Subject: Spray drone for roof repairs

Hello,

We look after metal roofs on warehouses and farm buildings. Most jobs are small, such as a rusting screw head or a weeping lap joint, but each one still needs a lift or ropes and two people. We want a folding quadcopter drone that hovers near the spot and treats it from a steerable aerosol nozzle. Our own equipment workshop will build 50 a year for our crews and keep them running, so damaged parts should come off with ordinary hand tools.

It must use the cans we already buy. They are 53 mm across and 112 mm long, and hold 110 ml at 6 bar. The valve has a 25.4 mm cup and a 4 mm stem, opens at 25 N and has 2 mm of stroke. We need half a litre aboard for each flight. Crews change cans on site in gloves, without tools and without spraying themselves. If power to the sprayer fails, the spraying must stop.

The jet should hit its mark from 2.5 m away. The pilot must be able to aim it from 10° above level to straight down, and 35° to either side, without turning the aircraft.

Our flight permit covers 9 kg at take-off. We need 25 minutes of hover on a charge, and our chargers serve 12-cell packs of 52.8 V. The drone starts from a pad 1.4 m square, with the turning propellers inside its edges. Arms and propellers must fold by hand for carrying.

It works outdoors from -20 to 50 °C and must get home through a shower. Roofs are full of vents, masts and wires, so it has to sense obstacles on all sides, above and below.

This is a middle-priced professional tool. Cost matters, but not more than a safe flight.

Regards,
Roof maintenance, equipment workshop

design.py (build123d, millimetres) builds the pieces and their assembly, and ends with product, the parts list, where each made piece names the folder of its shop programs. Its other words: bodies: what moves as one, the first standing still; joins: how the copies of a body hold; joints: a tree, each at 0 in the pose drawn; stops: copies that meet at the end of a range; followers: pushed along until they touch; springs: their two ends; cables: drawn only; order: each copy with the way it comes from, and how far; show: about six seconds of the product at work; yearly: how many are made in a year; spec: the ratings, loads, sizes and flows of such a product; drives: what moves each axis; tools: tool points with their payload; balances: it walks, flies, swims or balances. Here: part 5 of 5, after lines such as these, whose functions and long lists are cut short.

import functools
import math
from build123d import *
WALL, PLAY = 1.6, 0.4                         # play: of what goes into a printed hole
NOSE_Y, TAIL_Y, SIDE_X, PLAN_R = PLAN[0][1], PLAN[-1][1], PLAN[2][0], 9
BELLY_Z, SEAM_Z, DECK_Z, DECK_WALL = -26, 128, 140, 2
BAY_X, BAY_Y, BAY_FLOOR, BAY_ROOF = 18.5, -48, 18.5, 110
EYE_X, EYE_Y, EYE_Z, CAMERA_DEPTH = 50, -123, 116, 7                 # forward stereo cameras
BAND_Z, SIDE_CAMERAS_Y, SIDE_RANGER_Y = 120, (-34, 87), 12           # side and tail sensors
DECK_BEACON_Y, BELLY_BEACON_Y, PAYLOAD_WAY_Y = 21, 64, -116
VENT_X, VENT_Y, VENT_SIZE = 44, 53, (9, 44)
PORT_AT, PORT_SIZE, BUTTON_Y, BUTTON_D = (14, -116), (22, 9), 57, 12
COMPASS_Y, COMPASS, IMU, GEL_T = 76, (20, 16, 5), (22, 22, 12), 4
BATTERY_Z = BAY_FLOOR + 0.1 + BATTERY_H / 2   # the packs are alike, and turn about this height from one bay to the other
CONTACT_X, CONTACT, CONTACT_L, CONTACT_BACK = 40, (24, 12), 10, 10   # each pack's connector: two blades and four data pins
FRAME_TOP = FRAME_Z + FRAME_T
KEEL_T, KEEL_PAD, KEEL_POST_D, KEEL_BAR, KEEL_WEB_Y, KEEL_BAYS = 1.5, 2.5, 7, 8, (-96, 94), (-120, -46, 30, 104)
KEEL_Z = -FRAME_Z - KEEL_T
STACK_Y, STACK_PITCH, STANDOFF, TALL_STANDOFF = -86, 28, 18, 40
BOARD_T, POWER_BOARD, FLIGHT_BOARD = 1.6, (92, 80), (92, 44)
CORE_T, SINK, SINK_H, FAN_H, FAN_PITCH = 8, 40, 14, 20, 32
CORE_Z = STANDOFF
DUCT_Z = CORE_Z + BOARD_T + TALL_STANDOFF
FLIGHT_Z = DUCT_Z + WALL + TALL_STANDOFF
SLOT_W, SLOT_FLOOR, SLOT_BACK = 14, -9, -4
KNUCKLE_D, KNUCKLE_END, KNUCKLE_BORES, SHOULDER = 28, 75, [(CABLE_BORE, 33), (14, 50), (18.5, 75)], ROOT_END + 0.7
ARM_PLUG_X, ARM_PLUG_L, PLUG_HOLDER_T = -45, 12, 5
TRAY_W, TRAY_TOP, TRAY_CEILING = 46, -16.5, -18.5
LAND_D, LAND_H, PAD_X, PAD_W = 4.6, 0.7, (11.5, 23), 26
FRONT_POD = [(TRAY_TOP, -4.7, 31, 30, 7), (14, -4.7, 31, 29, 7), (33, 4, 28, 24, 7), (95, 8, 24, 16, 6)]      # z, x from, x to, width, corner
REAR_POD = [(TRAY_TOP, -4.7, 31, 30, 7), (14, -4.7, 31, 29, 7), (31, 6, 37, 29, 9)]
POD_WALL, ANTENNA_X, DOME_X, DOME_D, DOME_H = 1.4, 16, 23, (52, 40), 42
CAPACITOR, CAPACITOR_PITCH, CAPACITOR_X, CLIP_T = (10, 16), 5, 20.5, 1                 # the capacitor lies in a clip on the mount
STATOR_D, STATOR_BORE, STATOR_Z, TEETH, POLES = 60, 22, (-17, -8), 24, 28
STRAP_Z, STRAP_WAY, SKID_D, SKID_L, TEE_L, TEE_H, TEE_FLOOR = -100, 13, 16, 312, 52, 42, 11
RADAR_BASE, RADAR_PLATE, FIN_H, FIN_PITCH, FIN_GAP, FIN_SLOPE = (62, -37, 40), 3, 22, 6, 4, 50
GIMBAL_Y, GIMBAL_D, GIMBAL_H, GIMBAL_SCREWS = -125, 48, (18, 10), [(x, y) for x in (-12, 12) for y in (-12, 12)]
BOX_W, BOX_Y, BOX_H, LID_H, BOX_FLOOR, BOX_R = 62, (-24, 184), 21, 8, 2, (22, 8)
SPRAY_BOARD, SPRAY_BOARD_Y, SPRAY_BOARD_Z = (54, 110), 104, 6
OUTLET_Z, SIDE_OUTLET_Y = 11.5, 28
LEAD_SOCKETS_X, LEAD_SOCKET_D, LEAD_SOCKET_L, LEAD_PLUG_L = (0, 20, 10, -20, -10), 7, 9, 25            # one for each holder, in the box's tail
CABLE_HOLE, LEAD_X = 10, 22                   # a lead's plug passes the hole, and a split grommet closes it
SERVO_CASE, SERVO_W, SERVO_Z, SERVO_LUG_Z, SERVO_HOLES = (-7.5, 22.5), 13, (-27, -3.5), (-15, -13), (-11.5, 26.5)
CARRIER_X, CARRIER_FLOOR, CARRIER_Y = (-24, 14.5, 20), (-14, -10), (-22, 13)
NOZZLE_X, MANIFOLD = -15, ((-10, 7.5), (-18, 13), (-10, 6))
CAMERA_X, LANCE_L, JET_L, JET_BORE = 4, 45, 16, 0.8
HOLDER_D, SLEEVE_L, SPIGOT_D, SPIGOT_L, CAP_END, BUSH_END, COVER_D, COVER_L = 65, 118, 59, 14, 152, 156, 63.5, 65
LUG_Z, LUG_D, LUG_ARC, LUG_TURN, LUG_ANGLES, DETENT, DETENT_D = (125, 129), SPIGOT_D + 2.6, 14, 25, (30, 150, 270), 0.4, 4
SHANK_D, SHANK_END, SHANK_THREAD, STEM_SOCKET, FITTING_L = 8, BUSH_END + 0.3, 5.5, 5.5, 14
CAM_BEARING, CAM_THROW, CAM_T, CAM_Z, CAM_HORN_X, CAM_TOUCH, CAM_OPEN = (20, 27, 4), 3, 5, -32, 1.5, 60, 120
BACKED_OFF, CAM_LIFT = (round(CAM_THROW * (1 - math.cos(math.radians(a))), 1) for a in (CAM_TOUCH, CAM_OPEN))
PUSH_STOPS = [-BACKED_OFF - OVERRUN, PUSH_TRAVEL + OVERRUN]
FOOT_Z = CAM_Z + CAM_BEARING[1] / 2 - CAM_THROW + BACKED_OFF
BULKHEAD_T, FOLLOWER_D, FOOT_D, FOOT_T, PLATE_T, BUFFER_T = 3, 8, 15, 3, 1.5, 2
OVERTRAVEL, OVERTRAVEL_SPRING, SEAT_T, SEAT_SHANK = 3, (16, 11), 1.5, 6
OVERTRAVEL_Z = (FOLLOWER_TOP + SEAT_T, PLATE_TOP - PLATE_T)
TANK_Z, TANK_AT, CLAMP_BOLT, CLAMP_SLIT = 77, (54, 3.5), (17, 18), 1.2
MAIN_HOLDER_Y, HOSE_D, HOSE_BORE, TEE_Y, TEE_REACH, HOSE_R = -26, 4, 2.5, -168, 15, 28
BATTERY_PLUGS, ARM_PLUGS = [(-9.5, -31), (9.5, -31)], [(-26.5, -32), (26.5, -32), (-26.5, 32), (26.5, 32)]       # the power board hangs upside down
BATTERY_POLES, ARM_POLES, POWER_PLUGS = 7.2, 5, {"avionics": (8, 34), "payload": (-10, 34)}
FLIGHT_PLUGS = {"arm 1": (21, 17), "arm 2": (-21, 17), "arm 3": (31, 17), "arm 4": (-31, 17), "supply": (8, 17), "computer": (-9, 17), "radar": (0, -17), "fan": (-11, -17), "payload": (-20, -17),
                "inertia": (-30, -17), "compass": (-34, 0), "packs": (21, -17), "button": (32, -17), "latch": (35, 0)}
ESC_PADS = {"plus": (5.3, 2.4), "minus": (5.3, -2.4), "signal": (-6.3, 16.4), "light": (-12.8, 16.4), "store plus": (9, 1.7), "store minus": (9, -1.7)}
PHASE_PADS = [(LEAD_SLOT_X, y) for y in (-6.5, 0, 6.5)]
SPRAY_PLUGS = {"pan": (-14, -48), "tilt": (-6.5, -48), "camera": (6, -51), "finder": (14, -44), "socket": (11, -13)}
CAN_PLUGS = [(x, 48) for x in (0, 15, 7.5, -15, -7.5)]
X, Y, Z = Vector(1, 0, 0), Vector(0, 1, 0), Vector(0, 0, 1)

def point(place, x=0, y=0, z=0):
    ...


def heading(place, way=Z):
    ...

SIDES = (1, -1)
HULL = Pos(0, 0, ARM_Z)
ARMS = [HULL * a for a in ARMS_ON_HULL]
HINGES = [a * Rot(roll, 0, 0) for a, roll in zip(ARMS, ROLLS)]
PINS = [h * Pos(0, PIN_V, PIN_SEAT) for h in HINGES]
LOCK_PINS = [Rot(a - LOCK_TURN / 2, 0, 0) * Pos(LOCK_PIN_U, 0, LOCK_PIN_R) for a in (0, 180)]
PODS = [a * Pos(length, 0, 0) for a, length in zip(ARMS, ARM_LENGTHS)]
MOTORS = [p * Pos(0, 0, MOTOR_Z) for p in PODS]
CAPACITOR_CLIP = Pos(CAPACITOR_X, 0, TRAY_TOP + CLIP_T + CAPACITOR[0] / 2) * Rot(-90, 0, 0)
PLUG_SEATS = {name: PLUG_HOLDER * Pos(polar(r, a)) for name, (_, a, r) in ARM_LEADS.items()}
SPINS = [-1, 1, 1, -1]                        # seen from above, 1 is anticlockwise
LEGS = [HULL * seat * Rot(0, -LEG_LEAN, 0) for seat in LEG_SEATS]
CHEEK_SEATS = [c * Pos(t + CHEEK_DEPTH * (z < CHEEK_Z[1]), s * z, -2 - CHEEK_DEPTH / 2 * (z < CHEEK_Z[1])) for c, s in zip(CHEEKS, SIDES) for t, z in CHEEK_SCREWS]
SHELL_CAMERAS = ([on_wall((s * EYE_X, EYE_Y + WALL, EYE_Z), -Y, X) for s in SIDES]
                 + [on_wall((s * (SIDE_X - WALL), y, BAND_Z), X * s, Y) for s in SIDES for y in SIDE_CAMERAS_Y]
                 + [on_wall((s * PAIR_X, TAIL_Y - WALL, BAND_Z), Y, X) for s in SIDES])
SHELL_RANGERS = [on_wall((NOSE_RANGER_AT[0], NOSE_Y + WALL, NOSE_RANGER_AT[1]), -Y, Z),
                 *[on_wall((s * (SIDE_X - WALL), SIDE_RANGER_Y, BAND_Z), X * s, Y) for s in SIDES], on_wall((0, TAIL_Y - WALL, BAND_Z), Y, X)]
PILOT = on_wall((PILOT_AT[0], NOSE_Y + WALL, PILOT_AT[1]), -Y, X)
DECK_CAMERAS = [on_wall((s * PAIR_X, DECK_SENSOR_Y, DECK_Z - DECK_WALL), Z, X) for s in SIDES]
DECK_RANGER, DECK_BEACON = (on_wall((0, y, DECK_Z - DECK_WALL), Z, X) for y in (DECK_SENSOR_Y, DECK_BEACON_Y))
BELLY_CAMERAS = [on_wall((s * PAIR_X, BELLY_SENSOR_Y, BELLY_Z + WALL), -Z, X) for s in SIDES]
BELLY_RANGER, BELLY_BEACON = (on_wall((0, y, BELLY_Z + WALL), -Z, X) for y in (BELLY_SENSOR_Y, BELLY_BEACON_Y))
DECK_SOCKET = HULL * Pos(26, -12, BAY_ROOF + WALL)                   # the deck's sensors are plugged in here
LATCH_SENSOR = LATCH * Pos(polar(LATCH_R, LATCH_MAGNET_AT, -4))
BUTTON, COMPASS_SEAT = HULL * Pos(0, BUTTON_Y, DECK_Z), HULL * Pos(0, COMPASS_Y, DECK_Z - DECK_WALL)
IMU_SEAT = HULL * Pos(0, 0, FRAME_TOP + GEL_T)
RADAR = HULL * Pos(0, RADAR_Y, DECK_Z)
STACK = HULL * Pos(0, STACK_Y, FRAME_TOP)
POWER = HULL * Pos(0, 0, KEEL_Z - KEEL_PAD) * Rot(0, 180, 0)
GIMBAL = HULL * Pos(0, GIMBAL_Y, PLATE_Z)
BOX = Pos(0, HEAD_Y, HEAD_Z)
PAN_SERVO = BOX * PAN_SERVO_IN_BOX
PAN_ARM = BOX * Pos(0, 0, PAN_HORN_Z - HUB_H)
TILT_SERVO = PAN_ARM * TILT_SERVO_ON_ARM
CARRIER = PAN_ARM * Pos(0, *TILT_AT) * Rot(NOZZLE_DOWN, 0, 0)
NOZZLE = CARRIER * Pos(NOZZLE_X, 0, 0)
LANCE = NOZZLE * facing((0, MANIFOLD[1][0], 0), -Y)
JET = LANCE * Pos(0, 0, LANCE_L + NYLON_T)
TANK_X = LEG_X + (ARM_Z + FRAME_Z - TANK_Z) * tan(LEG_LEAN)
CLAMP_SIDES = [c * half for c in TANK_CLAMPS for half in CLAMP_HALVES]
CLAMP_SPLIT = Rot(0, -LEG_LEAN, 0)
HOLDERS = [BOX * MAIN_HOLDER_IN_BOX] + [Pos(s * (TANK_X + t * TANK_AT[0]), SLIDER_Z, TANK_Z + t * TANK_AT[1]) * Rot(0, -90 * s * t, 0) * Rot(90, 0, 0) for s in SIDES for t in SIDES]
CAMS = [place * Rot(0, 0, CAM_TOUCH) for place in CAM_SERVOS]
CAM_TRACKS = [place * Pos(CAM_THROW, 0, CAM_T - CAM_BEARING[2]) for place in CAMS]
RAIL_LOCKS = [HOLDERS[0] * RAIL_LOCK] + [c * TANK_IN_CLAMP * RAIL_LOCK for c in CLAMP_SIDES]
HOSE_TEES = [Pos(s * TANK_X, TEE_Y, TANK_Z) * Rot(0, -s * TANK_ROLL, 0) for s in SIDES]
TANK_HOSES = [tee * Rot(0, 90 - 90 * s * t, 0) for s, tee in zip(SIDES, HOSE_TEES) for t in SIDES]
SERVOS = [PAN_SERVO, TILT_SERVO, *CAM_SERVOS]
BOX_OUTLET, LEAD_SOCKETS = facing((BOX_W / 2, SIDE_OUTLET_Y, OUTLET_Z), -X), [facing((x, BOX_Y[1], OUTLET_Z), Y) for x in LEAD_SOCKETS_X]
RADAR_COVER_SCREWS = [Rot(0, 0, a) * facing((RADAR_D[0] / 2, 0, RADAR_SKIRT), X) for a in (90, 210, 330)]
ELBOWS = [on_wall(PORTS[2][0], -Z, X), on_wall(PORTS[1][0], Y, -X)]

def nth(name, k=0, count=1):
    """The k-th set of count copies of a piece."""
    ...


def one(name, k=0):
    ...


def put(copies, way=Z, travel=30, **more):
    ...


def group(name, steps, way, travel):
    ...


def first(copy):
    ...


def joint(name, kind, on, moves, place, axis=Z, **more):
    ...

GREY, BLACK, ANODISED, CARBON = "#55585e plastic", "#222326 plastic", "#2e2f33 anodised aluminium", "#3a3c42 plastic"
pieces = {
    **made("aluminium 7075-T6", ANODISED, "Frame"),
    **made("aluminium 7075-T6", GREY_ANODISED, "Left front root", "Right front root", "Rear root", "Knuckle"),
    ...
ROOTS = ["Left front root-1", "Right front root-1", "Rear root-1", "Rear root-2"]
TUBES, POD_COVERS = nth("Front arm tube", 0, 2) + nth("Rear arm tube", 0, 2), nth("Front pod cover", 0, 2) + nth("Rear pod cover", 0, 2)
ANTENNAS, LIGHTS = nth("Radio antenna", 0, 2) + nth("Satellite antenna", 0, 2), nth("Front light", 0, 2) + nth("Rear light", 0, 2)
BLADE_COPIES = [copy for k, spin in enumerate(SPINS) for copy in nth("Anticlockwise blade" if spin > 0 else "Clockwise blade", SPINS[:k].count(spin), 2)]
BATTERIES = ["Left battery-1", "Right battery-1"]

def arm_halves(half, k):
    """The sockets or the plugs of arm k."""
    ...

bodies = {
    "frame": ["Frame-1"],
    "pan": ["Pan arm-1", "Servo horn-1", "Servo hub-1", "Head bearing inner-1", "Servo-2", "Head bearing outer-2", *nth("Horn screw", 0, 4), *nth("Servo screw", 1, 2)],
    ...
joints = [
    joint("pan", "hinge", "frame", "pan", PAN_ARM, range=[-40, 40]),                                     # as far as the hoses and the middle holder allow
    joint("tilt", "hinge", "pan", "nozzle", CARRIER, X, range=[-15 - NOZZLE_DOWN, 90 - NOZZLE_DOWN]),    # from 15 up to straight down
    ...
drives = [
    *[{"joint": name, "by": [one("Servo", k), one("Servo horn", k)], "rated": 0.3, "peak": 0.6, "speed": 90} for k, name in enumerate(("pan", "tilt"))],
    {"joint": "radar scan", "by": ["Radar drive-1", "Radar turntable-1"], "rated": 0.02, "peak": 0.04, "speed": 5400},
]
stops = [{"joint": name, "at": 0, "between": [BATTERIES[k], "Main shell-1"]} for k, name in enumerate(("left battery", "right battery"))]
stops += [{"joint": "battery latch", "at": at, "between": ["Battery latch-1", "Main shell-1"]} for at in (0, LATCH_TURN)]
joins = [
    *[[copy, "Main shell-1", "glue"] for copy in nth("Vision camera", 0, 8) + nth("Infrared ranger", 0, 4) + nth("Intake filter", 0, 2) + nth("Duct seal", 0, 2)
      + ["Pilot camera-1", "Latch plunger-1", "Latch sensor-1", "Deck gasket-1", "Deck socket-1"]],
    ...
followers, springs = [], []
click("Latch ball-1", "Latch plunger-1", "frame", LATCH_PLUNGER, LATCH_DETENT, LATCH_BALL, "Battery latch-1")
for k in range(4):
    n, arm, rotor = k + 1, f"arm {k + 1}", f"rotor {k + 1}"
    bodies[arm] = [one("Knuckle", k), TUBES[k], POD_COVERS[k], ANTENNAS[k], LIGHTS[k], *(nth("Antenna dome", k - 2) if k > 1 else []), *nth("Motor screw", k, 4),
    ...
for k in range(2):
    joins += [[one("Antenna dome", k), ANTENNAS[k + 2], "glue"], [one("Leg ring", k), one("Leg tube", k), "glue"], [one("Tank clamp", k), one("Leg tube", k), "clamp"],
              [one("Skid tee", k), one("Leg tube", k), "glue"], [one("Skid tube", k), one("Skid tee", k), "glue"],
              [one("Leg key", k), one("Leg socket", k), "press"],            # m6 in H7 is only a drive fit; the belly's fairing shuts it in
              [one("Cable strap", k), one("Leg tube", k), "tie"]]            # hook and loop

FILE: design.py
for k, holder in enumerate(HOLDERS):
    cam_name, push, can_name = f"cam {k + 1}", f"push {k + 1}", f"can {k + 1}"
    bodies[cam_name] = [one("Cam", k), one("Servo horn", k + 2), one("Cam bearing inner", k), one("Cam pin", k), one("Bridge bearing inner", k), *nth("Cam screw", k, 2)]
    bodies[f"track {k + 1}"] = nth("Cam bearing outer", k)
    bodies[push] = [one(name, k) for name in ("Follower", "Spring seat", "Push plate washer", "Push plate screw")]
    # the can lies loose on the buffer, where its valve's spring holds it
    bodies[can_name] = [one(name, k) for name in ("Push plate", "Buffer", "Can")]
    joints += [joint(cam_name, "hinge", "frame", cam_name, CAMS[k], range=[-CAM_TOUCH, CAM_OPEN - CAM_TOUCH]), joint(f"track {k + 1}", "hinge", cam_name, f"track {k + 1}", CAM_TRACKS[k]),
               joint(push, "slide", "frame", push, holder, range=PUSH_STOPS), joint(can_name, "slide", push, can_name, holder * Pos(0, 0, OVERTRAVEL_Z[1]), range=[-OVERTRAVEL, 0])]
    drives.append({"joint": cam_name, "by": [one("Servo", k + 2), one("Servo horn", k + 2)], "rated": 0.3, "peak": 0.6, "speed": 600})
    stops += [{"joint": push, "at": at, "between": [one(name, k), one("Holder sleeve", k)]} for at, name in zip(PUSH_STOPS, ("Spring seat", "Follower"))]
    stops += [{"joint": can_name, "at": at, "between": [one("Push plate", k), one(name, k)]} for at, name in ((-OVERTRAVEL, "Spring seat"), (0, "Push plate washer"))]
    followers += [{"joint": push, "between": [one("Follower", k), one("Cam bearing outer", k)], "toward": -1}, {"joint": can_name, "between": [one("Can", k), one("Valve stem", k)], "toward": 1}]
    springs += [{"copy": one("Return spring", k), "from": ["frame", list(point(holder, z=-BULKHEAD_T))], "to": [push, list(point(holder, z=FOOT_Z + FOOT_T))]},
                {"copy": one("Overtravel spring", k), "from": [push, list(point(holder, z=OVERTRAVEL_Z[0]))], "to": [can_name, list(point(holder, z=OVERTRAVEL_Z[1]))]}]
    joins += [[one("Buffer", k), one("Push plate", k), "glue"], [one("Cam bearing inner", k), one("Cam", k), "press"], [one("Check valve", k), one("Actuator", k), "press"],
              [one("Cam pin", k), one("Cam", k), "glue"], [one("Bridge bearing outer", k), one("Cam bridge", k), "glue"], [one("Bridge bearing inner", k), one("Cam pin", k), "press"],
              [one("Holder cap", k), one("Holder sleeve", k), "snap"],       # a bayonet with a detent
              *[[one("Actuator O-ring", k), one(name, k), "press"] for name in ("Actuator", "Valve stem")]]       # by the O-ring's squeeze alone


def pod_steps(k):
    """Motor, controller, mount and cover of one arm."""
    out, (top, bottom) = heading(PODS[k], X), ([one("Motor bearing outer", j), one("Motor bearing inner", j)] for j in (2 * k, 2 * k + 1))
    # each bearing is pressed on by its inner ring
    bell = [first(one("Motor bell", k)), put(one("Motor shaft", k)), put(bottom), put(one("Bearing spacer", k))]
    motor = [first(one("Motor base", k)), put([one("Stator", k), one("Magnet ring", k)], -Z), *group(f"bell {k + 1}", bell, -Z, 40), put(top),
             put(one("Shaft washer", k)), put(one("Shaft screw", k)), put(one("Thermal pad", k)), put(one("Speed controller", k)), put(nth("Controller screw", k, 3))]
    cover = [first(POD_COVERS[k]), put(LIGHTS[k], out), *([put(ANTENNAS[k], -Z, 130)] if k < 2 else [])]
    # the capacitor and the pod's leads are soldered to the controller on the bench, and come up through the mount's way before its split grommet closes that
    return [first(one("Motor mount", k)), put(one("Mount key", k), heading(PODS[k], Y)), put(one("Tube seal", k), out, 15), put(one("Capacitor clip", k)), *group(f"motor {k + 1}", motor, -Z, 30),
            put(nth("Motor screw", k, 4), Z, 60), put(one("Grommet", k)), put(one("Bulk capacitor", k)), *group(f"pod cover {k + 1}", cover, Z, 50), put(nth("Pod screw", k, 2), Z, 20),
            *([put(ANTENNAS[k]), put(one("Antenna dome", k - 2), Z, 50)] if k > 1 else [])]


def propeller_steps(k):
    parts = [first(one("Propeller hub", k)), put(nth("Blade washer", k, 2), -Z), put(BLADE_COPIES[2 * k:2 * k + 2], -Z), put(nth("Blade wave washer", k, 2), -Z),
             put(one("Hub plate", k), -Z), put(nth("Blade bolt", k, 2), -Z)]
    return [*group(f"propeller {k + 1}", parts, -Z, 20), put(nth("Hub screw", k, 2), -Z)]


def arm_steps(k):
    out, up = heading(ARMS[k], X), heading(HINGES[k])
    knuckle = [first(one("Knuckle", k)), put(one("Knuckle key", k), up, 10), put(one("Hinge spring", k), up, 10)]
    pins = [put(copy, heading(HINGES[k] * place), 10) for copy, place in zip(nth("Lock pin", k, 2), LOCK_PINS)]
    sleeve = [first(one("Lock sleeve", k)), put(one("Lock O-ring", k), -out, 20)]
    plugs = [first(one("Plug holder", k)), put(arm_halves("socket", k), -out, 15), put(arm_halves("plug", k), out, 15)]
    return [*group(f"knuckle {k + 1}", knuckle, out, 50), put(one("Hinge bolt", k), heading(PINS[k])), *group(f"sleeve {k + 1}", sleeve, out, 70), *pins,
            put([one("Lock plunger", k), one("Lock ball", k)], heading(HINGES[k], -Y), 10), put(TUBES[k], out, 40), *group(f"arm plugs {k + 1}", plugs, out, 45),
            *group(f"pod {k + 1}", pod_steps(k), out, 40), put(nth("Clamp screw", k, 2), heading(PODS[k], Y))]


def leg_steps(k):
    up, sides = heading(LEGS[k]), [(j, heading(CLAMP_SIDES[j] * CLAMP_SPLIT, X)) for j in (2 * k, 2 * k + 1)]
    clamp = [first(one("Tank clamp", k)), *[put(one("Clamp insert", j), out) for j, out in sides], *[put(one("Rail insert", j + 1), heading(RAIL_LOCKS[j + 1])) for j, _ in sides]]
    foot = [first(one("Skid tee", k)), put(one("Skid tube", k), Y, 200), put(one("Skid cap", 2 * k), Y * SIDES[k]), put(one("Skid cap", 2 * k + 1), -Y * SIDES[k])]
    return [*group(f"leg {k + 1}", [first(one("Leg tube", k)), put(one("Leg ring", k), up, 60)], -up, 50), put(one("Leg collar", k), -up, 260), put(one("Cable strap", k), -up, 210),
            *group(f"tank clamp {k + 1}", clamp, -up, 100), *[put(one("Tank clamp screw", j), out, 25) for j, out in sides], *group(f"skid {k + 1}", foot, -up, 40)]


def holder_steps(k):
    ahead, side, holder = heading(HOLDERS[k]), heading(HOLDERS[k], X), HOLDERS[k]
    parts = [first(one("Holder sleeve", k)), put(one("Return spring", k), -ahead, 70), put(one("Follower", k), -ahead, 80),
             put(one("Spring seat", k), ahead, 135), put(one("Overtravel spring", k), ahead, 135),
             *group(f"push plate {k + 1}", [first(one("Push plate", k)), put(one("Buffer", k), ahead)], ahead, 130), put(one("Push plate washer", k), ahead, 130), put(one("Push plate screw", k), ahead, 145),
             put([one("Servo", k + 2), one("Servo horn", k + 2)], side), put(nth("Servo screw", k + 2, 2), side),
             *group(f"cam {k + 1}", [first(one("Cam", k)), put([one("Cam bearing outer", k), one("Cam bearing inner", k)], -side), put(one("Cam pin", k), -side)], -side, 40), put(nth("Cam screw", k, 2), -side, 40),
             *group(f"bridge {k + 1}", [first(one("Cam bridge", k)), put([one("Bridge bearing outer", k), one("Bridge bearing inner", k)], -side)], -side, 30), put(nth("Bridge screw", k, 2), -side),
             put(one("Holder rear cover", k), -ahead, 70), put(one("Lead grommet", k), -ahead), put(nth("Rear cover screw", k, 2), -ahead), put([one("Can", k), one("Valve stem", k)], ahead, 130),
             {"group": f"cap {k + 1}", "steps": [first(one("Actuator", k)), put(one("Actuator O-ring", k), -ahead, 10), put(one("Check valve", k), ahead, 20), put(one("Holder cap", k), ahead, 45), put(one("Cap fitting", k), ahead)]},
             put(f"@cap {k + 1}", ahead, 40, turn={"at": list(holder.position), "axis": list(ahead), "angle": -LUG_TURN})]
    return [*group(f"holder {k + 1}", parts, Y, 200), put(one("Thumb screw", k - 1) if k else "Long thumb screw-1", heading(RAIL_LOCKS[k]), 12), put(one("Lead plug", k), Y, 12)]


def hub_steps(k):
    """The bearing is pressed onto the hub on the bench, by its inner ring; then its outer ring slides into the seat and is bonded."""
    out, rings = heading(SERVOS[k]), [one("Head bearing outer", k), one("Head bearing inner", k)]
    return group(f"servo hub {k + 1}", [first(one("Servo hub", k)), put(rings, -out, 15)], out, 30)


UP_NOZZLE = heading(CARRIER)

head_steps = [
    first("Control box-1"), put("Rail insert-1", X), put(nth("Lead socket", 0, 5), Y), put("Cable grommet-2", X),
    put(["Servo-1", "Servo horn-1"]), put(nth("Servo screw", 0, 2)), *hub_steps(0),
    put("Pan arm-1", -Z), put(nth("Horn screw", 0, 4), -Z, 100), put(["Servo-2", "Servo horn-2"], X), put(nth("Servo screw", 1, 2), X),
    *hub_steps(1), put("Nozzle carrier-1", -X), put(nth("Horn screw", 1, 4), -X, 50),
    put("Range finder-1", -UP_NOZZLE), put(nth("Finder screw", 0, 2), UP_NOZZLE), put("Aiming camera-1", UP_NOZZLE), put(nth("Camera screw", 0, 2), -UP_NOZZLE),
    *group("manifold", [first("Manifold-1"), *[put(copy, heading(LANCE)) for copy in ("Lance O-ring-1", "Lance-1", "Jet sealing washer-1", "Jet-1")],
                        put("Straight fitting-1", -X), put("Elbow fitting-2", -heading(LANCE))], UP_NOZZLE, 30),
    put(nth("Manifold screw", 0, 2), -UP_NOZZLE), put("Elbow fitting-1", -UP_NOZZLE),
    put("Spray controller-1"), put(nth("Spray board screw", 0, 4)),
    *group("lid", [first("Control box lid-1"), put(["Gimbal socket-1", "Gimbal plug-1"]), put(nth("Plug screw", 0, 4), -Z)], Z, 20), put(nth("Lid screw", 0, 4)),
    put("Damper plate-1"), put(nth("Socket screw", 0, 4)),
]
shell_steps = [
    first("Main shell-1"), *[{"put": [one("Vision camera", k)], "path": [list(heading(place, -Z) * (24 if k < 2 else 8)), [0, 0, 30]]} for k, place in enumerate(SHELL_CAMERAS)],
    *[put(one("Infrared ranger", k), heading(place, -Z), 8) for k, place in enumerate(SHELL_RANGERS)], put("Pilot camera-1", Y, 10), put(nth("Intake filter", 0, 2), -Y, 10), put(nth("Duct seal", 0, 2), -Y, 10),
    put(nth("Battery contact", 0, 2) + nth("Contact blade", 0, 4), Y, 30), put(nth("Contact screw", 0, 4), Y), put(["Latch plunger-1", "Latch ball-1"], Y), put("Latch sensor-1", -Y, 10),
    {"put": ["Camera bracket-1"], "path": [[0, 10, 0], [0, 0, 90]]}, *[put(one("Cheek screw", k), heading(place)) for k, place in enumerate(CHEEK_SEATS)], put("Latch insert-1", Y),
    put("Deck gasket-1", Z, 10), put(["Deck socket-1", "Deck plug-1"]),
]
radar_steps = [
    first("Radar base-1"), put("Radar floor-1"), put(["Radar drive-1", "Radar turntable-1"]), put(nth("Radar bolt", 0, 2), -Z),
    put("Radar antenna-1"), put(nth("Antenna screw", 0, 2), Z, 75), put("Radar cover-1", Z, 120),
    *[put(one("Radar cover screw", k), heading(place)) for k, place in enumerate(RADAR_COVER_SCREWS)],
]
order = [
    first("Frame-1"), *[step for k in range(4) for step in group(f"root {k + 1}", [first(ROOTS[k]), put(one("Root O-ring", k), heading(ARMS[k], -X), 35)], -Z, 30)],
    put(nth("Frame screw", 0, 16)), put("Keel-1", -Z), put(nth("Frame screw", 2, 12)), put(nth("Keel screw", 0, 16), -Z),
    *group("belly", [first("Belly-1"), put("Cable grommet-1", -Z), put(nth("Vision camera", 5, 2) + ["Infrared ranger-6", "Beacon-2"]), put(nth("Damper", 1, 2), -Z), put(nth("Upper damper screw", 1, 2))], -Z, 40),
    put(nth("Belly screw", 0, 4), -Z, 45), put("Gel pad-1"), put("Inertial module-1"),
    *[step for k in range(2) for step in group(f"leg socket {k + 1}", [first(one("Leg socket", k)), put(one("Leg key", k), Y, 35)], heading(LEGS[k], -Z), 70)], put(nth("Frame screw", 2, 8)),
    put(nth("Stack standoff", 0, 4)), put("Vision computer-1"), put("Heat sink-1"), put("Fan-1"), put(nth("Fan screw", 0, 2)), put(nth("Tall standoff", 0, 4)),
    *group("shell", shell_steps, Z, 100), put(nth("Shell screw", 0, 8)),
    *[step for k in range(4) for step in arm_steps(k)],
    # the leads of arms and packs are plugged into the power board below the hatch, before it is screwed up
    put("Power board-1", -Z), put(nth("Power board screw", 0, 4), -Z), put("Belly hatch-1", -Z), put(nth("Hatch screw", 0, 4), -Z),
    # the computer's leads are plugged in through the open nose before the duct covers it; then every lead of the flight controller is there, and its sockets stand level with the rim
    put("Fan duct-1", Z, 65), put(nth("Tall standoff", 1, 4), Z, 65), put("Flight controller-1"), put(nth("Stack screw", 0, 4)),
    *group("top cover", [first("Top cover-1"), put(nth("Vision camera", 4, 2) + ["Infrared ranger-5", "Beacon-1", "Compass-1"], -Z), put("Power button-1"), put(nth("Radar insert", 0, 4)),
                         put("Deck grommet-1"), *group("radar", radar_steps, Z, 20), put(nth("Radar foot screw", 0, 4))], Z, 30),
    put(nth("Deck screw", 0, 8)),
    *[step for k in range(2) for step in leg_steps(k)],
    *group("nose bracket", [first("Nose bracket-1"), put(nth("Damper", 0, 2), -Z), put(nth("Upper damper screw", 0, 2))], -Y, 30), put(nth("Bracket screw", 0, 2), -Y),
    *group("spray head", head_steps, -Z, 40), put(nth("Lower damper screw", 0, 4), -Z),
    # in use every can is changed through its cap; for the middle one the head looks straight ahead, the cap comes 16 forward and drops away, and the can passes the hollow of the pan arm
    *[step for k in range(5) for step in holder_steps(k)],
    *[step for k in range(2) for step in group(f"hoses {k + 1}", [first(one("Hose tee", k)), *[put(one("Tank hose", j), heading(TANK_HOSES[j], X), 15) for j in (2 * k, 2 * k + 1)]], -Y, 30)],
    *[step for k in range(4) for step in propeller_steps(k)],
    put(BATTERIES, Y, 180), *group("latch", [first("Battery latch-1"), put("Latch magnet-1", -Y)], Y, 30), put("Latch washer-1", Y), put("Latch screw-1", Y),
]


def via(place, at, way, body="frame"):
    return [body, list(point(place, *at)), list(heading(place, Vector(way).normalized()))]


def cable(d, colour, *through):
    return {"d": d, "finish": f"{colour} rubber", "through": list(through)}


def servo_lead(*through):
    """Three cores side by side: 5 V, return and pulse."""
    cores = {"red": Vector(0.5, 0.3, 0.3), "black": Vector(-0.5, 0.3, 0.3), "white": Vector(0, -0.5, -0.5)}
    return [cable(1, colour, *[[body, list(Vector(at) + aside), way] for body, at, way in through]) for colour, aside in cores.items()]


def through_arm(k, lead, v, z):
    """From the belly through root, hinge and tube to that lead's socket, at that offset from the arm's axis."""
    arm = f"arm {k + 1}"
    return [via(ARMS[k], (-58, v, z), X), via(ARMS[k], (SLOT_FLOOR - 3, v, z), X), via(ARMS[k], (8, v, z), X, arm), via(ARMS[k], (KNUCKLE_END, v, z), X, arm), via(PODS[k] * PLUG_SEATS[lead], (0, 0, -2), Z, arm)]


def into_pod(k, lead, v, z):
    """From that lead's plug through the tube's seal."""
    arm = f"arm {k + 1}"
    return [via(PODS[k] * PLUG_SEATS[lead], (0, 0, 2 * ARM_PLUG_L - 2), Z, arm), via(PODS[k], (-7, v, z), X, arm)]


def to_root(k, x, z):
    """The run inside the keel toward a root."""
    s = SIDES[k % 2]
    return [via(HULL, (s * x, -88, z), (s * 0.5, -1, 0))] if k < 2 else [via(HULL, (s * x, 80, z), (s * 0.4, 1, 0))]


BOARD_TOP, SPINE = FLIGHT_Z + BOARD_T + 4, BAY_Y - 5


def from_flight_board(plug, x, down_to=None):
    """Up from a plug and over the rear edge; then at x down behind the duct, between the bays."""
    px, py = FLIGHT_PLUGS[plug]
    across = [via(STACK, (px + (x - px) / 6, py + 8, FLIGHT_Z + 12), Y)] * (py < 10)
    down = [via(HULL, (x, SPINE, z), -Z) for z in (BAY_ROOF, down_to)] if down_to else []
    return [via(STACK, (px, py, BOARD_TOP), Z), *across, via(STACK, ((px + x) / 2, 25, FLIGHT_Z + 13), (x - px, 20, 0)), *down]


def down_the_nose(plug, x, z):
    """Over the front edge, and at x down between the duct and the camera bracket."""
    px, py = FLIGHT_PLUGS[plug]
    return [via(STACK, (px, py, BOARD_TOP), Z), via(STACK, ((px + x) / 2, -20.5, BOARD_TOP + 6), (x - px, -7, 0)), via(STACK, (x, -23.7, BOARD_TOP), -Z), via(STACK, (x, -23.7, z), -Z)]


def from_power_board(spot, aside, length, high):
    """Out of a side-entry plug on the front or rear edge."""
    return via(POWER, (spot[0] + aside, math.copysign(length, spot[1]), BOARD_T + high), Y * spot[1])


# Rails and leads:
#   52.8 V, 21 A in hover and 64 A for seconds: both packs -> their connectors -> XT60 plugs on the power board -> a 20 A fuse and an XT30 plug for each arm -> 16 AWG pair -> bulk capacitor and
#     speed controller, whose shunt holds it to 16 A -> three phase leads
#   on and off: a pack's blades are dead until the power button wakes it; it precharges the bus, and joins the other pack only when their voltages agree. Charge, cells and temperature come by its data pins
#   12 V, 4 A: surge stopper (100 V in, 57 V out at most) and converter on the power board -> flight controller -> vision computer (3 A fuse), radar (2 A) and fan (0.5 A); each speed controller makes its own 12 V for gates and pod light
#   13.6 V, 3 A: second surge stopper and converter on the power board -> gimbal socket -> spray controller; through a diode it also keeps the flight processor alive if the 12 V fails
#   5 V, twice 5 A: two converters on the spray controller, one for pan, tilt, aiming camera and range finder, one for the five cam servos, of which one opens while another shuts.
#     A servo stalls at 2 A; each has a fuse and a 3 A plug. The controller's processor has its own regulator on the 13.6 V
#   3.3 V from the flight controller: inertial module, compass, latch sensor
#   3.3 V and 12 V from the vision computer: cameras, rangers and beacons, one multi-core lead each; four coaxial leads to the antennas
# throttle and telemetry: flight controller -> signal lead in each arm; spray commands: flight controller -> gimbal socket: gimbal socket -> vision computer -> radio
#   each arm's leads are of silicone in a braided sleeve. They are drawn in from the hull by their slim sockets, one after another, and meet the plugs of the pod's tails in the tube's end;
#     plus and minus are of opposite gender
#   the remote control stops the motors; there is no stop button, brake or rotor encoder on board
cables = []
for k, s in enumerate(SIDES):
    for pole, colour in ((1, "red"), (-1, "black")):
        aside = -pole * BATTERY_POLES / 2
        x = -BATTERY_PLUGS[k][0] - aside
        cables.append(cable(3.6, colour, via(HULL, (s * (CONTACT_X - aside), BAY_Y - CONTACT_BACK + 2.5, BATTERY_Z - CONTACT[1] / 2), -Z), via(HULL, (s * 20 + x / 2, -56 + 2 * pole, 14), (-s * 0.4, -0.1, -1)),
                            via(HULL, (x, -62, -6), -Z), via(HULL, (x, -51, KEEL_Z - KEEL_PAD - BOARD_T - 4), Y), via(POWER, (-x, -40, BOARD_T + 4), Y)))
    cables.append(cable(1.6, "grey", *from_flight_board("packs", s * 8.5, BATTERY_Z - 8), via(HULL, (s * 20, -56, BATTERY_Z - 20), X * s), via(HULL, (s * (CONTACT_X - 9), -56, BATTERY_Z - CONTACT[1] / 2), Z)))
for k in range(4):
    arm, s, (x, y), esc_top = f"arm {k + 1}", SIDES[k % 2], ARM_PLUGS[k], LAND_H + BOARD_T
    for pole, colour, pad in ((1, "red", "plus"), (-1, "black", "minus")):
        aside, (px, py) = pole * math.copysign(ARM_POLES / 2, y), ESC_PADS[pad]
        bow = via(HULL, (-x - aside - 2 * s, -72 if k < 2 else 62, -13), (0, math.copysign(1, y), 0.5))           # pays out when the arm folds
        down = [via(PODS[k], (px + 1, py, TRAY_TOP + 4), -Z, arm), via(MOTORS[k], (px, py, esc_top), -Z, arm)]
        cables += [cable(2.4, colour, *[from_power_board((x, y), aside, out, 2.6) for out in (28, 40)], bow, *to_root(k, 25 + 1.5 * s * pole, -3), *through_arm(k, pad, 1.4 * pole, -1)),
                   cable(2.4, colour, *into_pod(k, pad, 1.4 * pole, -0.4), *down)]
        px, py = ESC_PADS["store " + pad]
        cables.append(cable(1, colour, via(PODS[k] * CAPACITOR_CLIP, (0, pole * CAPACITOR_PITCH / 2, CAPACITOR[1] / 2), Z, arm), via(PODS[k], (CAPACITOR_X - 5, CAPACITOR[1] / 2 + 3.8, -8.5 - pole), (-1, 0, 0.4), arm),
                            via(PODS[k], (px + 1, py + 4, -6), (-0.3, -1, 0), arm), via(PODS[k], (px, py, TRAY_TOP + 4), -Z, arm), via(MOTORS[k], (px, py, esc_top), -Z, arm)))
    (sx, sy), (lx, ly) = ESC_PADS["signal"], ESC_PADS["light"]
    cables += [cable(1.4, "grey", *from_flight_board(f"arm {k + 1}", s * (11 if k < 2 else 13.5), 46), via(HULL, (s * 27, -59, 22), -Z), via(HULL, (s * 27, -62 + (k > 1) * 6, 5), (0, k - 1.5, -0.6)),
                     *[via(HULL, (s * 27, -42, -2), Y)] * (k > 1), *to_root(k, 26, -4), *through_arm(k, "signal", 0, -3.2)),
               cable(1.4, "grey", *into_pod(k, "signal", 0, -2.8), via(PODS[k], (3.6, 0, TRAY_TOP + 4), -Z, arm), via(PODS[k], (3.6, 0, TRAY_CEILING - 0.8), -Z, arm),
                     via(MOTORS[k], (-2, 4, esc_top + 2.5), (-1, 1, 0), arm), via(MOTORS[k], (sx, sy - 2.5, esc_top + 1.5), Y, arm))]
    top = (ANTENNA_X, 0, FRONT_POD[-1][0] - 64) if k < 2 else (DOME_X, 0, REAR_POD[-1][0] - 5)
    cables += [cable(1.2, "black", via(STACK, (s * (10 + 3 * (k > 1)), 21, CORE_Z + 4), Y), via(STACK, (s * (10 + 3 * (k > 1)), 28, CORE_Z - 6), -Z), via(HULL, (s * 13, -59, 9), -Z),
                     *[via(HULL, (s * 14, -48, 2), Y)] * (k > 1), *to_root(k, 22, 2), *through_arm(k, "aerial", 0, 2)),
               cable(1.2, "black", *into_pod(k, "aerial", 0, 2), via(PODS[k], top, Z, arm))]
    cables += [cable(2.6, colour, via(MOTORS[k], (px, py, esc_top - BOARD_T), -Z, arm), via(MOTORS[k], (px, py, STATOR_Z[1] + 2), -Z, arm)) for (px, py), colour in zip(PHASE_PADS, ("red", "blue", "black"))]
    cables.append(cable(1.2, "red", via(MOTORS[k], (lx, ly - 2.5, esc_top + 1.5), -Y, arm), via(MOTORS[k], (-5, 6, esc_top + 3), X, arm), via(MOTORS[k], (6, 5.5, esc_top + 3.6), (1, -0.4, 0), arm),
                        via(PODS[k], (10.6, 0, TRAY_CEILING), Z, arm), via(PODS[k], (10.6, 0, TRAY_TOP + 4), Z, arm), via(PODS[k], (FRONT_POD[0][2] - 4, 0, 0), X, arm)))
cables += [
    cable(1.2, "grey", *from_flight_board("inertia", -3, 50), via(IMU_SEAT, (0, -IMU[1] / 2, IMU[2] / 2), Y)),
    cable(1.2, "grey", *from_flight_board("compass", -14), via(HULL, (-14, BAY_Y + 12, SEAM_Z - 3), Y), via(HULL, (-14, 44, SEAM_Z - 3), Y), via(COMPASS_SEAT, (-8.5, -COMPASS[1] / 2, -COMPASS[2] / 2), Y)),
    cable(1.2, "red", *from_flight_board("button", 14), via(HULL, (14, BAY_Y + 12, SEAM_Z - 3), Y), via(HULL, (4, BUTTON_Y - 12, BAND_Z + 2), (-0.3, 1, 0)), via(BUTTON, (0, 0, -10), Z)),
    cable(1.2, "grey", *from_flight_board("latch", 2.5, 70), via(HULL, (6, BAY_Y + 20, 48), Y), via(LATCH_SENSOR, (0, 0, -3), Z)),
]
COMPUTER_TOP = FRAME_TOP + CORE_Z + CORE_T


def sensor_back(place):
    depth = EYE_Y - NOSE_Y + CAMERA_DEPTH if place is PILOT else 5 if place is DECK_BEACON else CAMERA_DEPTH if place in SHELL_CAMERAS + DECK_CAMERAS else 6
    return via(HULL * place, (0, 0, -depth), -Z)


def to_computer(s, lane):
    """Down between the bays, and forward under the duct."""
    x = s * (4 + 2 * lane)
    return [*[via(HULL, (x, BAY_Y + 1, z), -Z) for z in (100, 70)], via(HULL, (s * (12 + lane), -58, 56), (s * 0.8, -1, -0.2)), via(HULL, (s * (23 + 2 * lane), STACK_Y + 15, COMPUTER_TOP), -Z)]


for s, eye, nose in zip(SIDES, SHELL_CAMERAS, (SHELL_RANGERS[0], PILOT)):
    x, _, z = nose.position
    cables += [cable(1, "grey", via(HULL * eye, (s * heading(eye, X).X * 3, 0, -CAMERA_DEPTH), -Z), via(HULL, (s * 50, -102, EYE_Z - 1), (-s * 0.3, 1, -0.1)), via(HULL, (s * 46, STACK_Y - 2, 100), (-s * 0.3, 0, -1)),
                     via(HULL, (s * 36, STACK_Y - 2, 72), (-s * 0.4, 0, -1)), via(HULL, (s * 30, STACK_Y - 2, COMPUTER_TOP), -Z)),
               cable(1, "grey", sensor_back(nose), *[via(HULL, (x, EYE_Y + WALL + CAMERA_DEPTH, z), Y)] * (s > 0), *[via(HULL, (x, STACK_Y - 23.7, h), -Z) for h in (z - 6, 74)],
                     via(HULL, (s * 24, STACK_Y - 22.5, 58), (s * 0.4, 0.3, -1)), via(HULL, (s * 26, STACK_Y - 14, COMPUTER_TOP), -Z))]
for place in SHELL_CAMERAS[2:] + SHELL_RANGERS[1:]:
    x, y, _ = place.position
    s, lane = math.copysign(1, x or -1), sum(y < other for other in (*SIDE_CAMERAS_Y[::-1], TAIL_Y - 2 * WALL)) + (y == SIDE_RANGER_Y) / 2 + (x == 0) * 4
    inward = [via(HULL, (s * 24, y - 2, BAND_Z), (-s, -0.2, 0))] if abs(x) > VENT_X else []
    along = [via(HULL, (s * (4 + 2 * lane), v, BAND_Z - 2), -Y) for v in (y - 26, BAY_Y + 16)] if y > 0 else []
    cables.append(cable(1, "grey", sensor_back(place), *inward, *along, *to_computer(s, lane)))
for k, place in enumerate(DECK_CAMERAS + [DECK_RANGER, DECK_BEACON]):
    x, y, _ = place.position
    cables.append(cable(1, "grey", sensor_back(place), via(HULL, (x, y - 9, BAND_Z + 4), -Y), *[via(HULL, (20 + k, 40, BAND_Z + 3), -Y)] * (y > BUTTON_Y),
                        via(DECK_SOCKET, (0, 10 - 4 * k, 18), -Y), via(DECK_SOCKET, (0, 4 - 4 * k, 11), -Z)))
cables.append(cable(2.4, "grey", via(DECK_SOCKET, (0, -11, 4), -Y), via(HULL, (18, BAY_Y + 8, BAY_ROOF + 6), (-1, -0.6, -0.1)), *to_computer(1, 4)))
for k, place in enumerate(BELLY_CAMERAS + [BELLY_RANGER, BELLY_BEACON]):
    x, back = (2, -2, 1, -1)[k] * 0.7, point(place, z=-(CAMERA_DEPTH, CAMERA_DEPTH, 6, 5)[k])
    cables.append(cable(1, "grey", via(HULL, back, Z), via(HULL, (back.X * 0.9, back.Y - 3 * (k < 3) - 6 * (k == 3) + 6 * (k == 2), -5), (0, -0.4, 1)), via(HULL, (x, 48, 2), -Y), via(HULL, (x, -44, 1), -Y), via(HULL, (x, -53, 12), Z), via(HULL, (x, -53, COMPUTER_TOP - 10), Z), via(STACK, (x, 21, CORE_Z + 6), -Y)))


def to_gimbal(x, y):
    """Down through the keel's front bay and the belly's grommet."""
    return [via(HULL, (x, PAYLOAD_WAY_Y + 18, -5), (0, -1, -0.5)), via(HULL, (x, PAYLOAD_WAY_Y + 7, KEEL_Z - 3), (0, -0.7, -1)), via(HULL, (x, PAYLOAD_WAY_Y + y, BELLY_Z + 3), -Z),
            via(HULL, (x, PAYLOAD_WAY_Y + y, BELLY_Z - 1), -Z), via(GIMBAL, (x, 3 + y, 0), -Z)]


SPRAY_BOARD_AT = BOX * Pos(0, SPRAY_BOARD_Y, SPRAY_BOARD_Z + BOARD_T + 4)
cables += [
    cable(2.6, "red", from_power_board(POWER_PLUGS["avionics"], 0, 40, 3), via(HULL, (-7, 49, -9), Z), via(HULL, (-6, 40, -1), -Y), via(HULL, (14, -48, 0), -Y), via(HULL, (16, -59, 11), Z),
          *[via(HULL, (5.5, SPINE, z), Z) for z in (56, BAY_ROOF + 4)], via(STACK, (7, 25, FLIGHT_Z + 17), -Y), via(STACK, (*FLIGHT_PLUGS["supply"], BOARD_TOP + 3), -Z)),
    cable(1.6, "grey", *from_flight_board("computer", -5.5, 52), via(STACK, (-5.5, 21, CORE_Z + 5), -Y)),
    cable(1.2, "red", *down_the_nose("fan", -3, DUCT_Z - 6), via(STACK, (-3, -SINK / 2, DUCT_Z - 12), Y)),
    cable(2, "black", via(STACK, (*FLIGHT_PLUGS["radar"], BOARD_TOP), Z), via(STACK, (9, -13, FLIGHT_Z + 15), (1, 0.4, 0)), via(STACK, (20, 1, FLIGHT_Z + 14), Y),       # a loop, so that the deck lifts off
          via(STACK, (9, 14, FLIGHT_Z + 12), -X), via(RADAR, (0, 0, -3), Z), via(RADAR, (0, 0, FIN_H + 2), Z)),
    cable(2.6, "black", from_power_board(POWER_PLUGS["payload"], 0, 40, 3), via(HULL, (9, 48, -9), Z), via(HULL, (7, 39, -1), -Y), via(HULL, (2, -60, -2), -Y), *to_gimbal(1.1, 0)),
    cable(1.4, "grey", *down_the_nose("payload", -28, DUCT_Z - 6), via(STACK, (-12, -26, STANDOFF), -Z), via(HULL, (-6, -110, 4), (0.3, 0.2, -1)), *to_gimbal(-1.2, 1)[1:]),
    cable(1.4, "black", via(STACK, (8, -21, CORE_Z + 4), -Y), via(STACK, (8, -27, CORE_Z - 4), -Z), via(HULL, (4, -110, 4), (-0.3, 0.2, -1)), *to_gimbal(-1.2, -1)[1:]),
    cable(3, "black", via(GIMBAL, (0, 0, -sum(GIMBAL_H)), -Z), via(SPRAY_BOARD_AT, (*SPRAY_PLUGS["socket"], 0), -Z)),
    *servo_lead(via(SPRAY_BOARD_AT, (*SPRAY_PLUGS["pan"], 0), Z), via(BOX, (-8, 44, 20), -Y), via(PAN_SERVO, (SERVO_CASE[1], 0, -22), -X)),
]
for plug, d, end, z in (("tilt", None, via(TILT_SERVO, (8, 0, SERVO_Z[0]), Z, "pan"), -1), ("camera", 2, via(CARRIER, (CAMERA_X, CARRIER_Y[1] - 1, 4), -Y, "nozzle"), 1), ("finder", 1, via(CARRIER, (CAMERA_X + 10, -12, -20), -X, "nozzle"), 0)):
    loop = [via(BOX, (58 + 2 * z, SIDE_OUTLET_Y + 2, 2), (0.2, -0.2, -1)), via(PAN_ARM, (68 + 2 * z, -2, -38), (0.1, -0.6, -0.8), "pan"), via(PAN_ARM, (70 + 2 * z, -24, -62), (-0.1, -0.5, -1), "pan")]
    tail = {"tilt": [], "camera": [via(PAN_ARM, (48, -6, -84), -X, "pan"), via(CARRIER, (10, 26, -6), (-1, -0.3, 0.8), "nozzle")], "finder": [via(PAN_ARM, (56, -34, -102), -X, "pan")]}[plug]
    way = [via(SPRAY_BOARD_AT, (*SPRAY_PLUGS[plug], 0), Z), via(BOX, (14, 36, 18 + z), (1, -1, -0.3)),
           *[via(BOX, (BOX_W / 2 + out, SIDE_OUTLET_Y - 1.6 * (z == 0), OUTLET_Z + 1.2 * z), X) for out in (-3, 2)], *loop, *tail, end]
    cables += [cable(d, "black", *way)] if d else servo_lead(*way)
for k, holder in enumerate(HOLDERS):
    s, t = (0, 0) if k == 0 else (SIDES[(k - 1) // 2], SIDES[(k - 1) % 2])
    inlet = [via(holder, (LEAD_X, 0, z), Z) for z in (-COVER_L - 6, CAM_Z - SERVO_CASE[1] - 9, CAM_Z - SERVO_CASE[1])]
    socket = BOX * LEAD_SOCKETS[k]
    cables += servo_lead(via(SPRAY_BOARD_AT, (*CAN_PLUGS[k], 0), Z), via(SPRAY_BOARD_AT, (CAN_PLUGS[k][0] * 1.1, CAN_PLUGS[k][1] + 7, 7), Y), via(socket, (0, 0, -LEAD_SOCKET_L), Z))
    if k:
        leg = LEGS[(k - 1) // 2]
        run = [via(leg, (-22, s * 24, -70), (1, 0, 0.1)), via(leg, (12, s * 14, -76), (0.6, -s, -0.7)), *[via(leg, (STRAP_WAY + 0.6, t, STRAP_Z + z), -Z) for z in (8, -8)],
               via(leg, (STRAP_WAY + 4, s * 6, -150), (0, s * 0.4, -1))]
        if t < 0:
            run += [via(Location(), (holder.position.X, 96, TANK_Z + 52), (0, 1, -0.3)), via(holder, (0, 0, -COVER_L - 26) if s * t < 0 else (34, 0, -COVER_L - 22), heading(holder.inverse(), -Z))]
        else:                                                        # between the two holders, to the outer one's tail
            run += [via(Location(), (s * (TANK_X - 2), 40, TANK_Z + 28), (s * 0.3, 1, -0.6)), via(holder, (s * 8, 37, 5 - COVER_L), -Z), via(holder, (16, 16, -COVER_L - 18), (0.4, -1, 0))]
    else:
        run = [via(holder, (14, 44, -COVER_L - 4), (0, -0.4, -1)), via(holder, (20, 16, -COVER_L - 22), -Y)]
    cables += servo_lead(via(socket, (0, 0, LEAD_PLUG_L), Z), *run, *inlet)
# hoses: the middle can and the two tees to the three inlets of the manifold, in bows long enough for every pan and tilt
HOSE, FLOOR = {"d": HOSE_D, "finish": "#e8e8e4 plastic"}, Location()
BOTTOM_INLET, REAR_INLET = (via(NOZZLE * place, (15, 0, 12), -X, "nozzle") for place in ELBOWS)
cables += [
    {**HOSE, "finish": BLACK, "through": [via(HOLDERS[0], (0, 0, SHANK_END + FITTING_L), Z),
                                          via(FLOOR, (-12, -218, 148), (-0.7, -0.4, 0.5)), via(FLOOR, (-46, -224, 152), (-0.7, -0.1, -0.6)), via(FLOOR, (-54, -227, 129), (0.3, -0.2, -0.9)), REAR_INLET]},
    {**HOSE, "through": [via(HOSE_TEES[0], (0, -TEE_REACH, 0), -Y), via(FLOOR, (146, -228, 101), (-0.6, -0.8, 0.2)), via(FLOOR, (58, -222, 82), (-1, 0.2, -0.2)), BOTTOM_INLET]},
    {**HOSE, "through": [via(HOSE_TEES[1], (0, -TEE_REACH, 0), -Y), via(FLOOR, (-149, -219, 86), (0.3, -0.9, 0.4)), via(FLOOR, (-98, -269, 101), (1, 0, -0.3)),
                         via(NOZZLE, (MANIFOLD[0][0] - 14, 0, 0), X, "nozzle")]},
]


def flying(seconds, **aim):
    return {**{f"rotor {k + 1}": spin * 720 * seconds for k, spin in enumerate(SPINS)}, "radar scan": 360 * seconds, **{name.replace("_", " "): value for name, value in aim.items()}}


def spraying(can):
    """That can's valve is open, and the others are shut."""
    return {f"cam_{n}": (CAM_OPEN - CAM_TOUCH) * (n == can) for n in range(1, 6)}


product = {
    "name": "Folding quadcopter drone with aerosol spray nozzle for roof repair",
    "yearly": 50,                             # whole robots, with spray kit and leg tanks
    "pieces": pieces, "bodies": bodies, "joins": joins, "joints": joints, "stops": stops, "followers": followers, "springs": springs, "drives": drives,
    "tools": [{"on": "Jet-1", "at": list(point(JET, z=JET_L)), "payload_kg": 0.05}],
    # it flies, and stands on its skids when the rotors stop
    "balances": True, "cables": cables, "order": order,
    "show": [{"move": move, "seconds": 1, "steady": True} for move in (
        flying(1, tilt=-45, **spraying(1)), flying(2, pan=-35, tilt=-10, **spraying(2)), flying(3, pan=0, **spraying(3)), flying(4, pan=35, tilt=0, **spraying(4)),
        flying(5, pan=0, tilt=25, **spraying(5)), flying(6, tilt=0, **spraying(None)))],
    "spec": {"grams": 9000, "volts": 52.8, "watts": 1050, "run_hours": 0.42, "use": "outdoor", "celsius": [-20, 50],
             "work": [{"drive": "cam 1", "by": "motor", "out": "push 1", "travel": CAM_LIFT, "newtons": 50, "rated": 300}],
             # the liquid is a rust inhibitor or a sealer
             "flows": [{"of": "oil", "bar": 6, "in": list(point(NOZZLE, 0, MANIFOLD[1][1] + 3)), "out": list(point(JET, z=JET_L - 0.5)), "bore": JET_BORE}]},
}
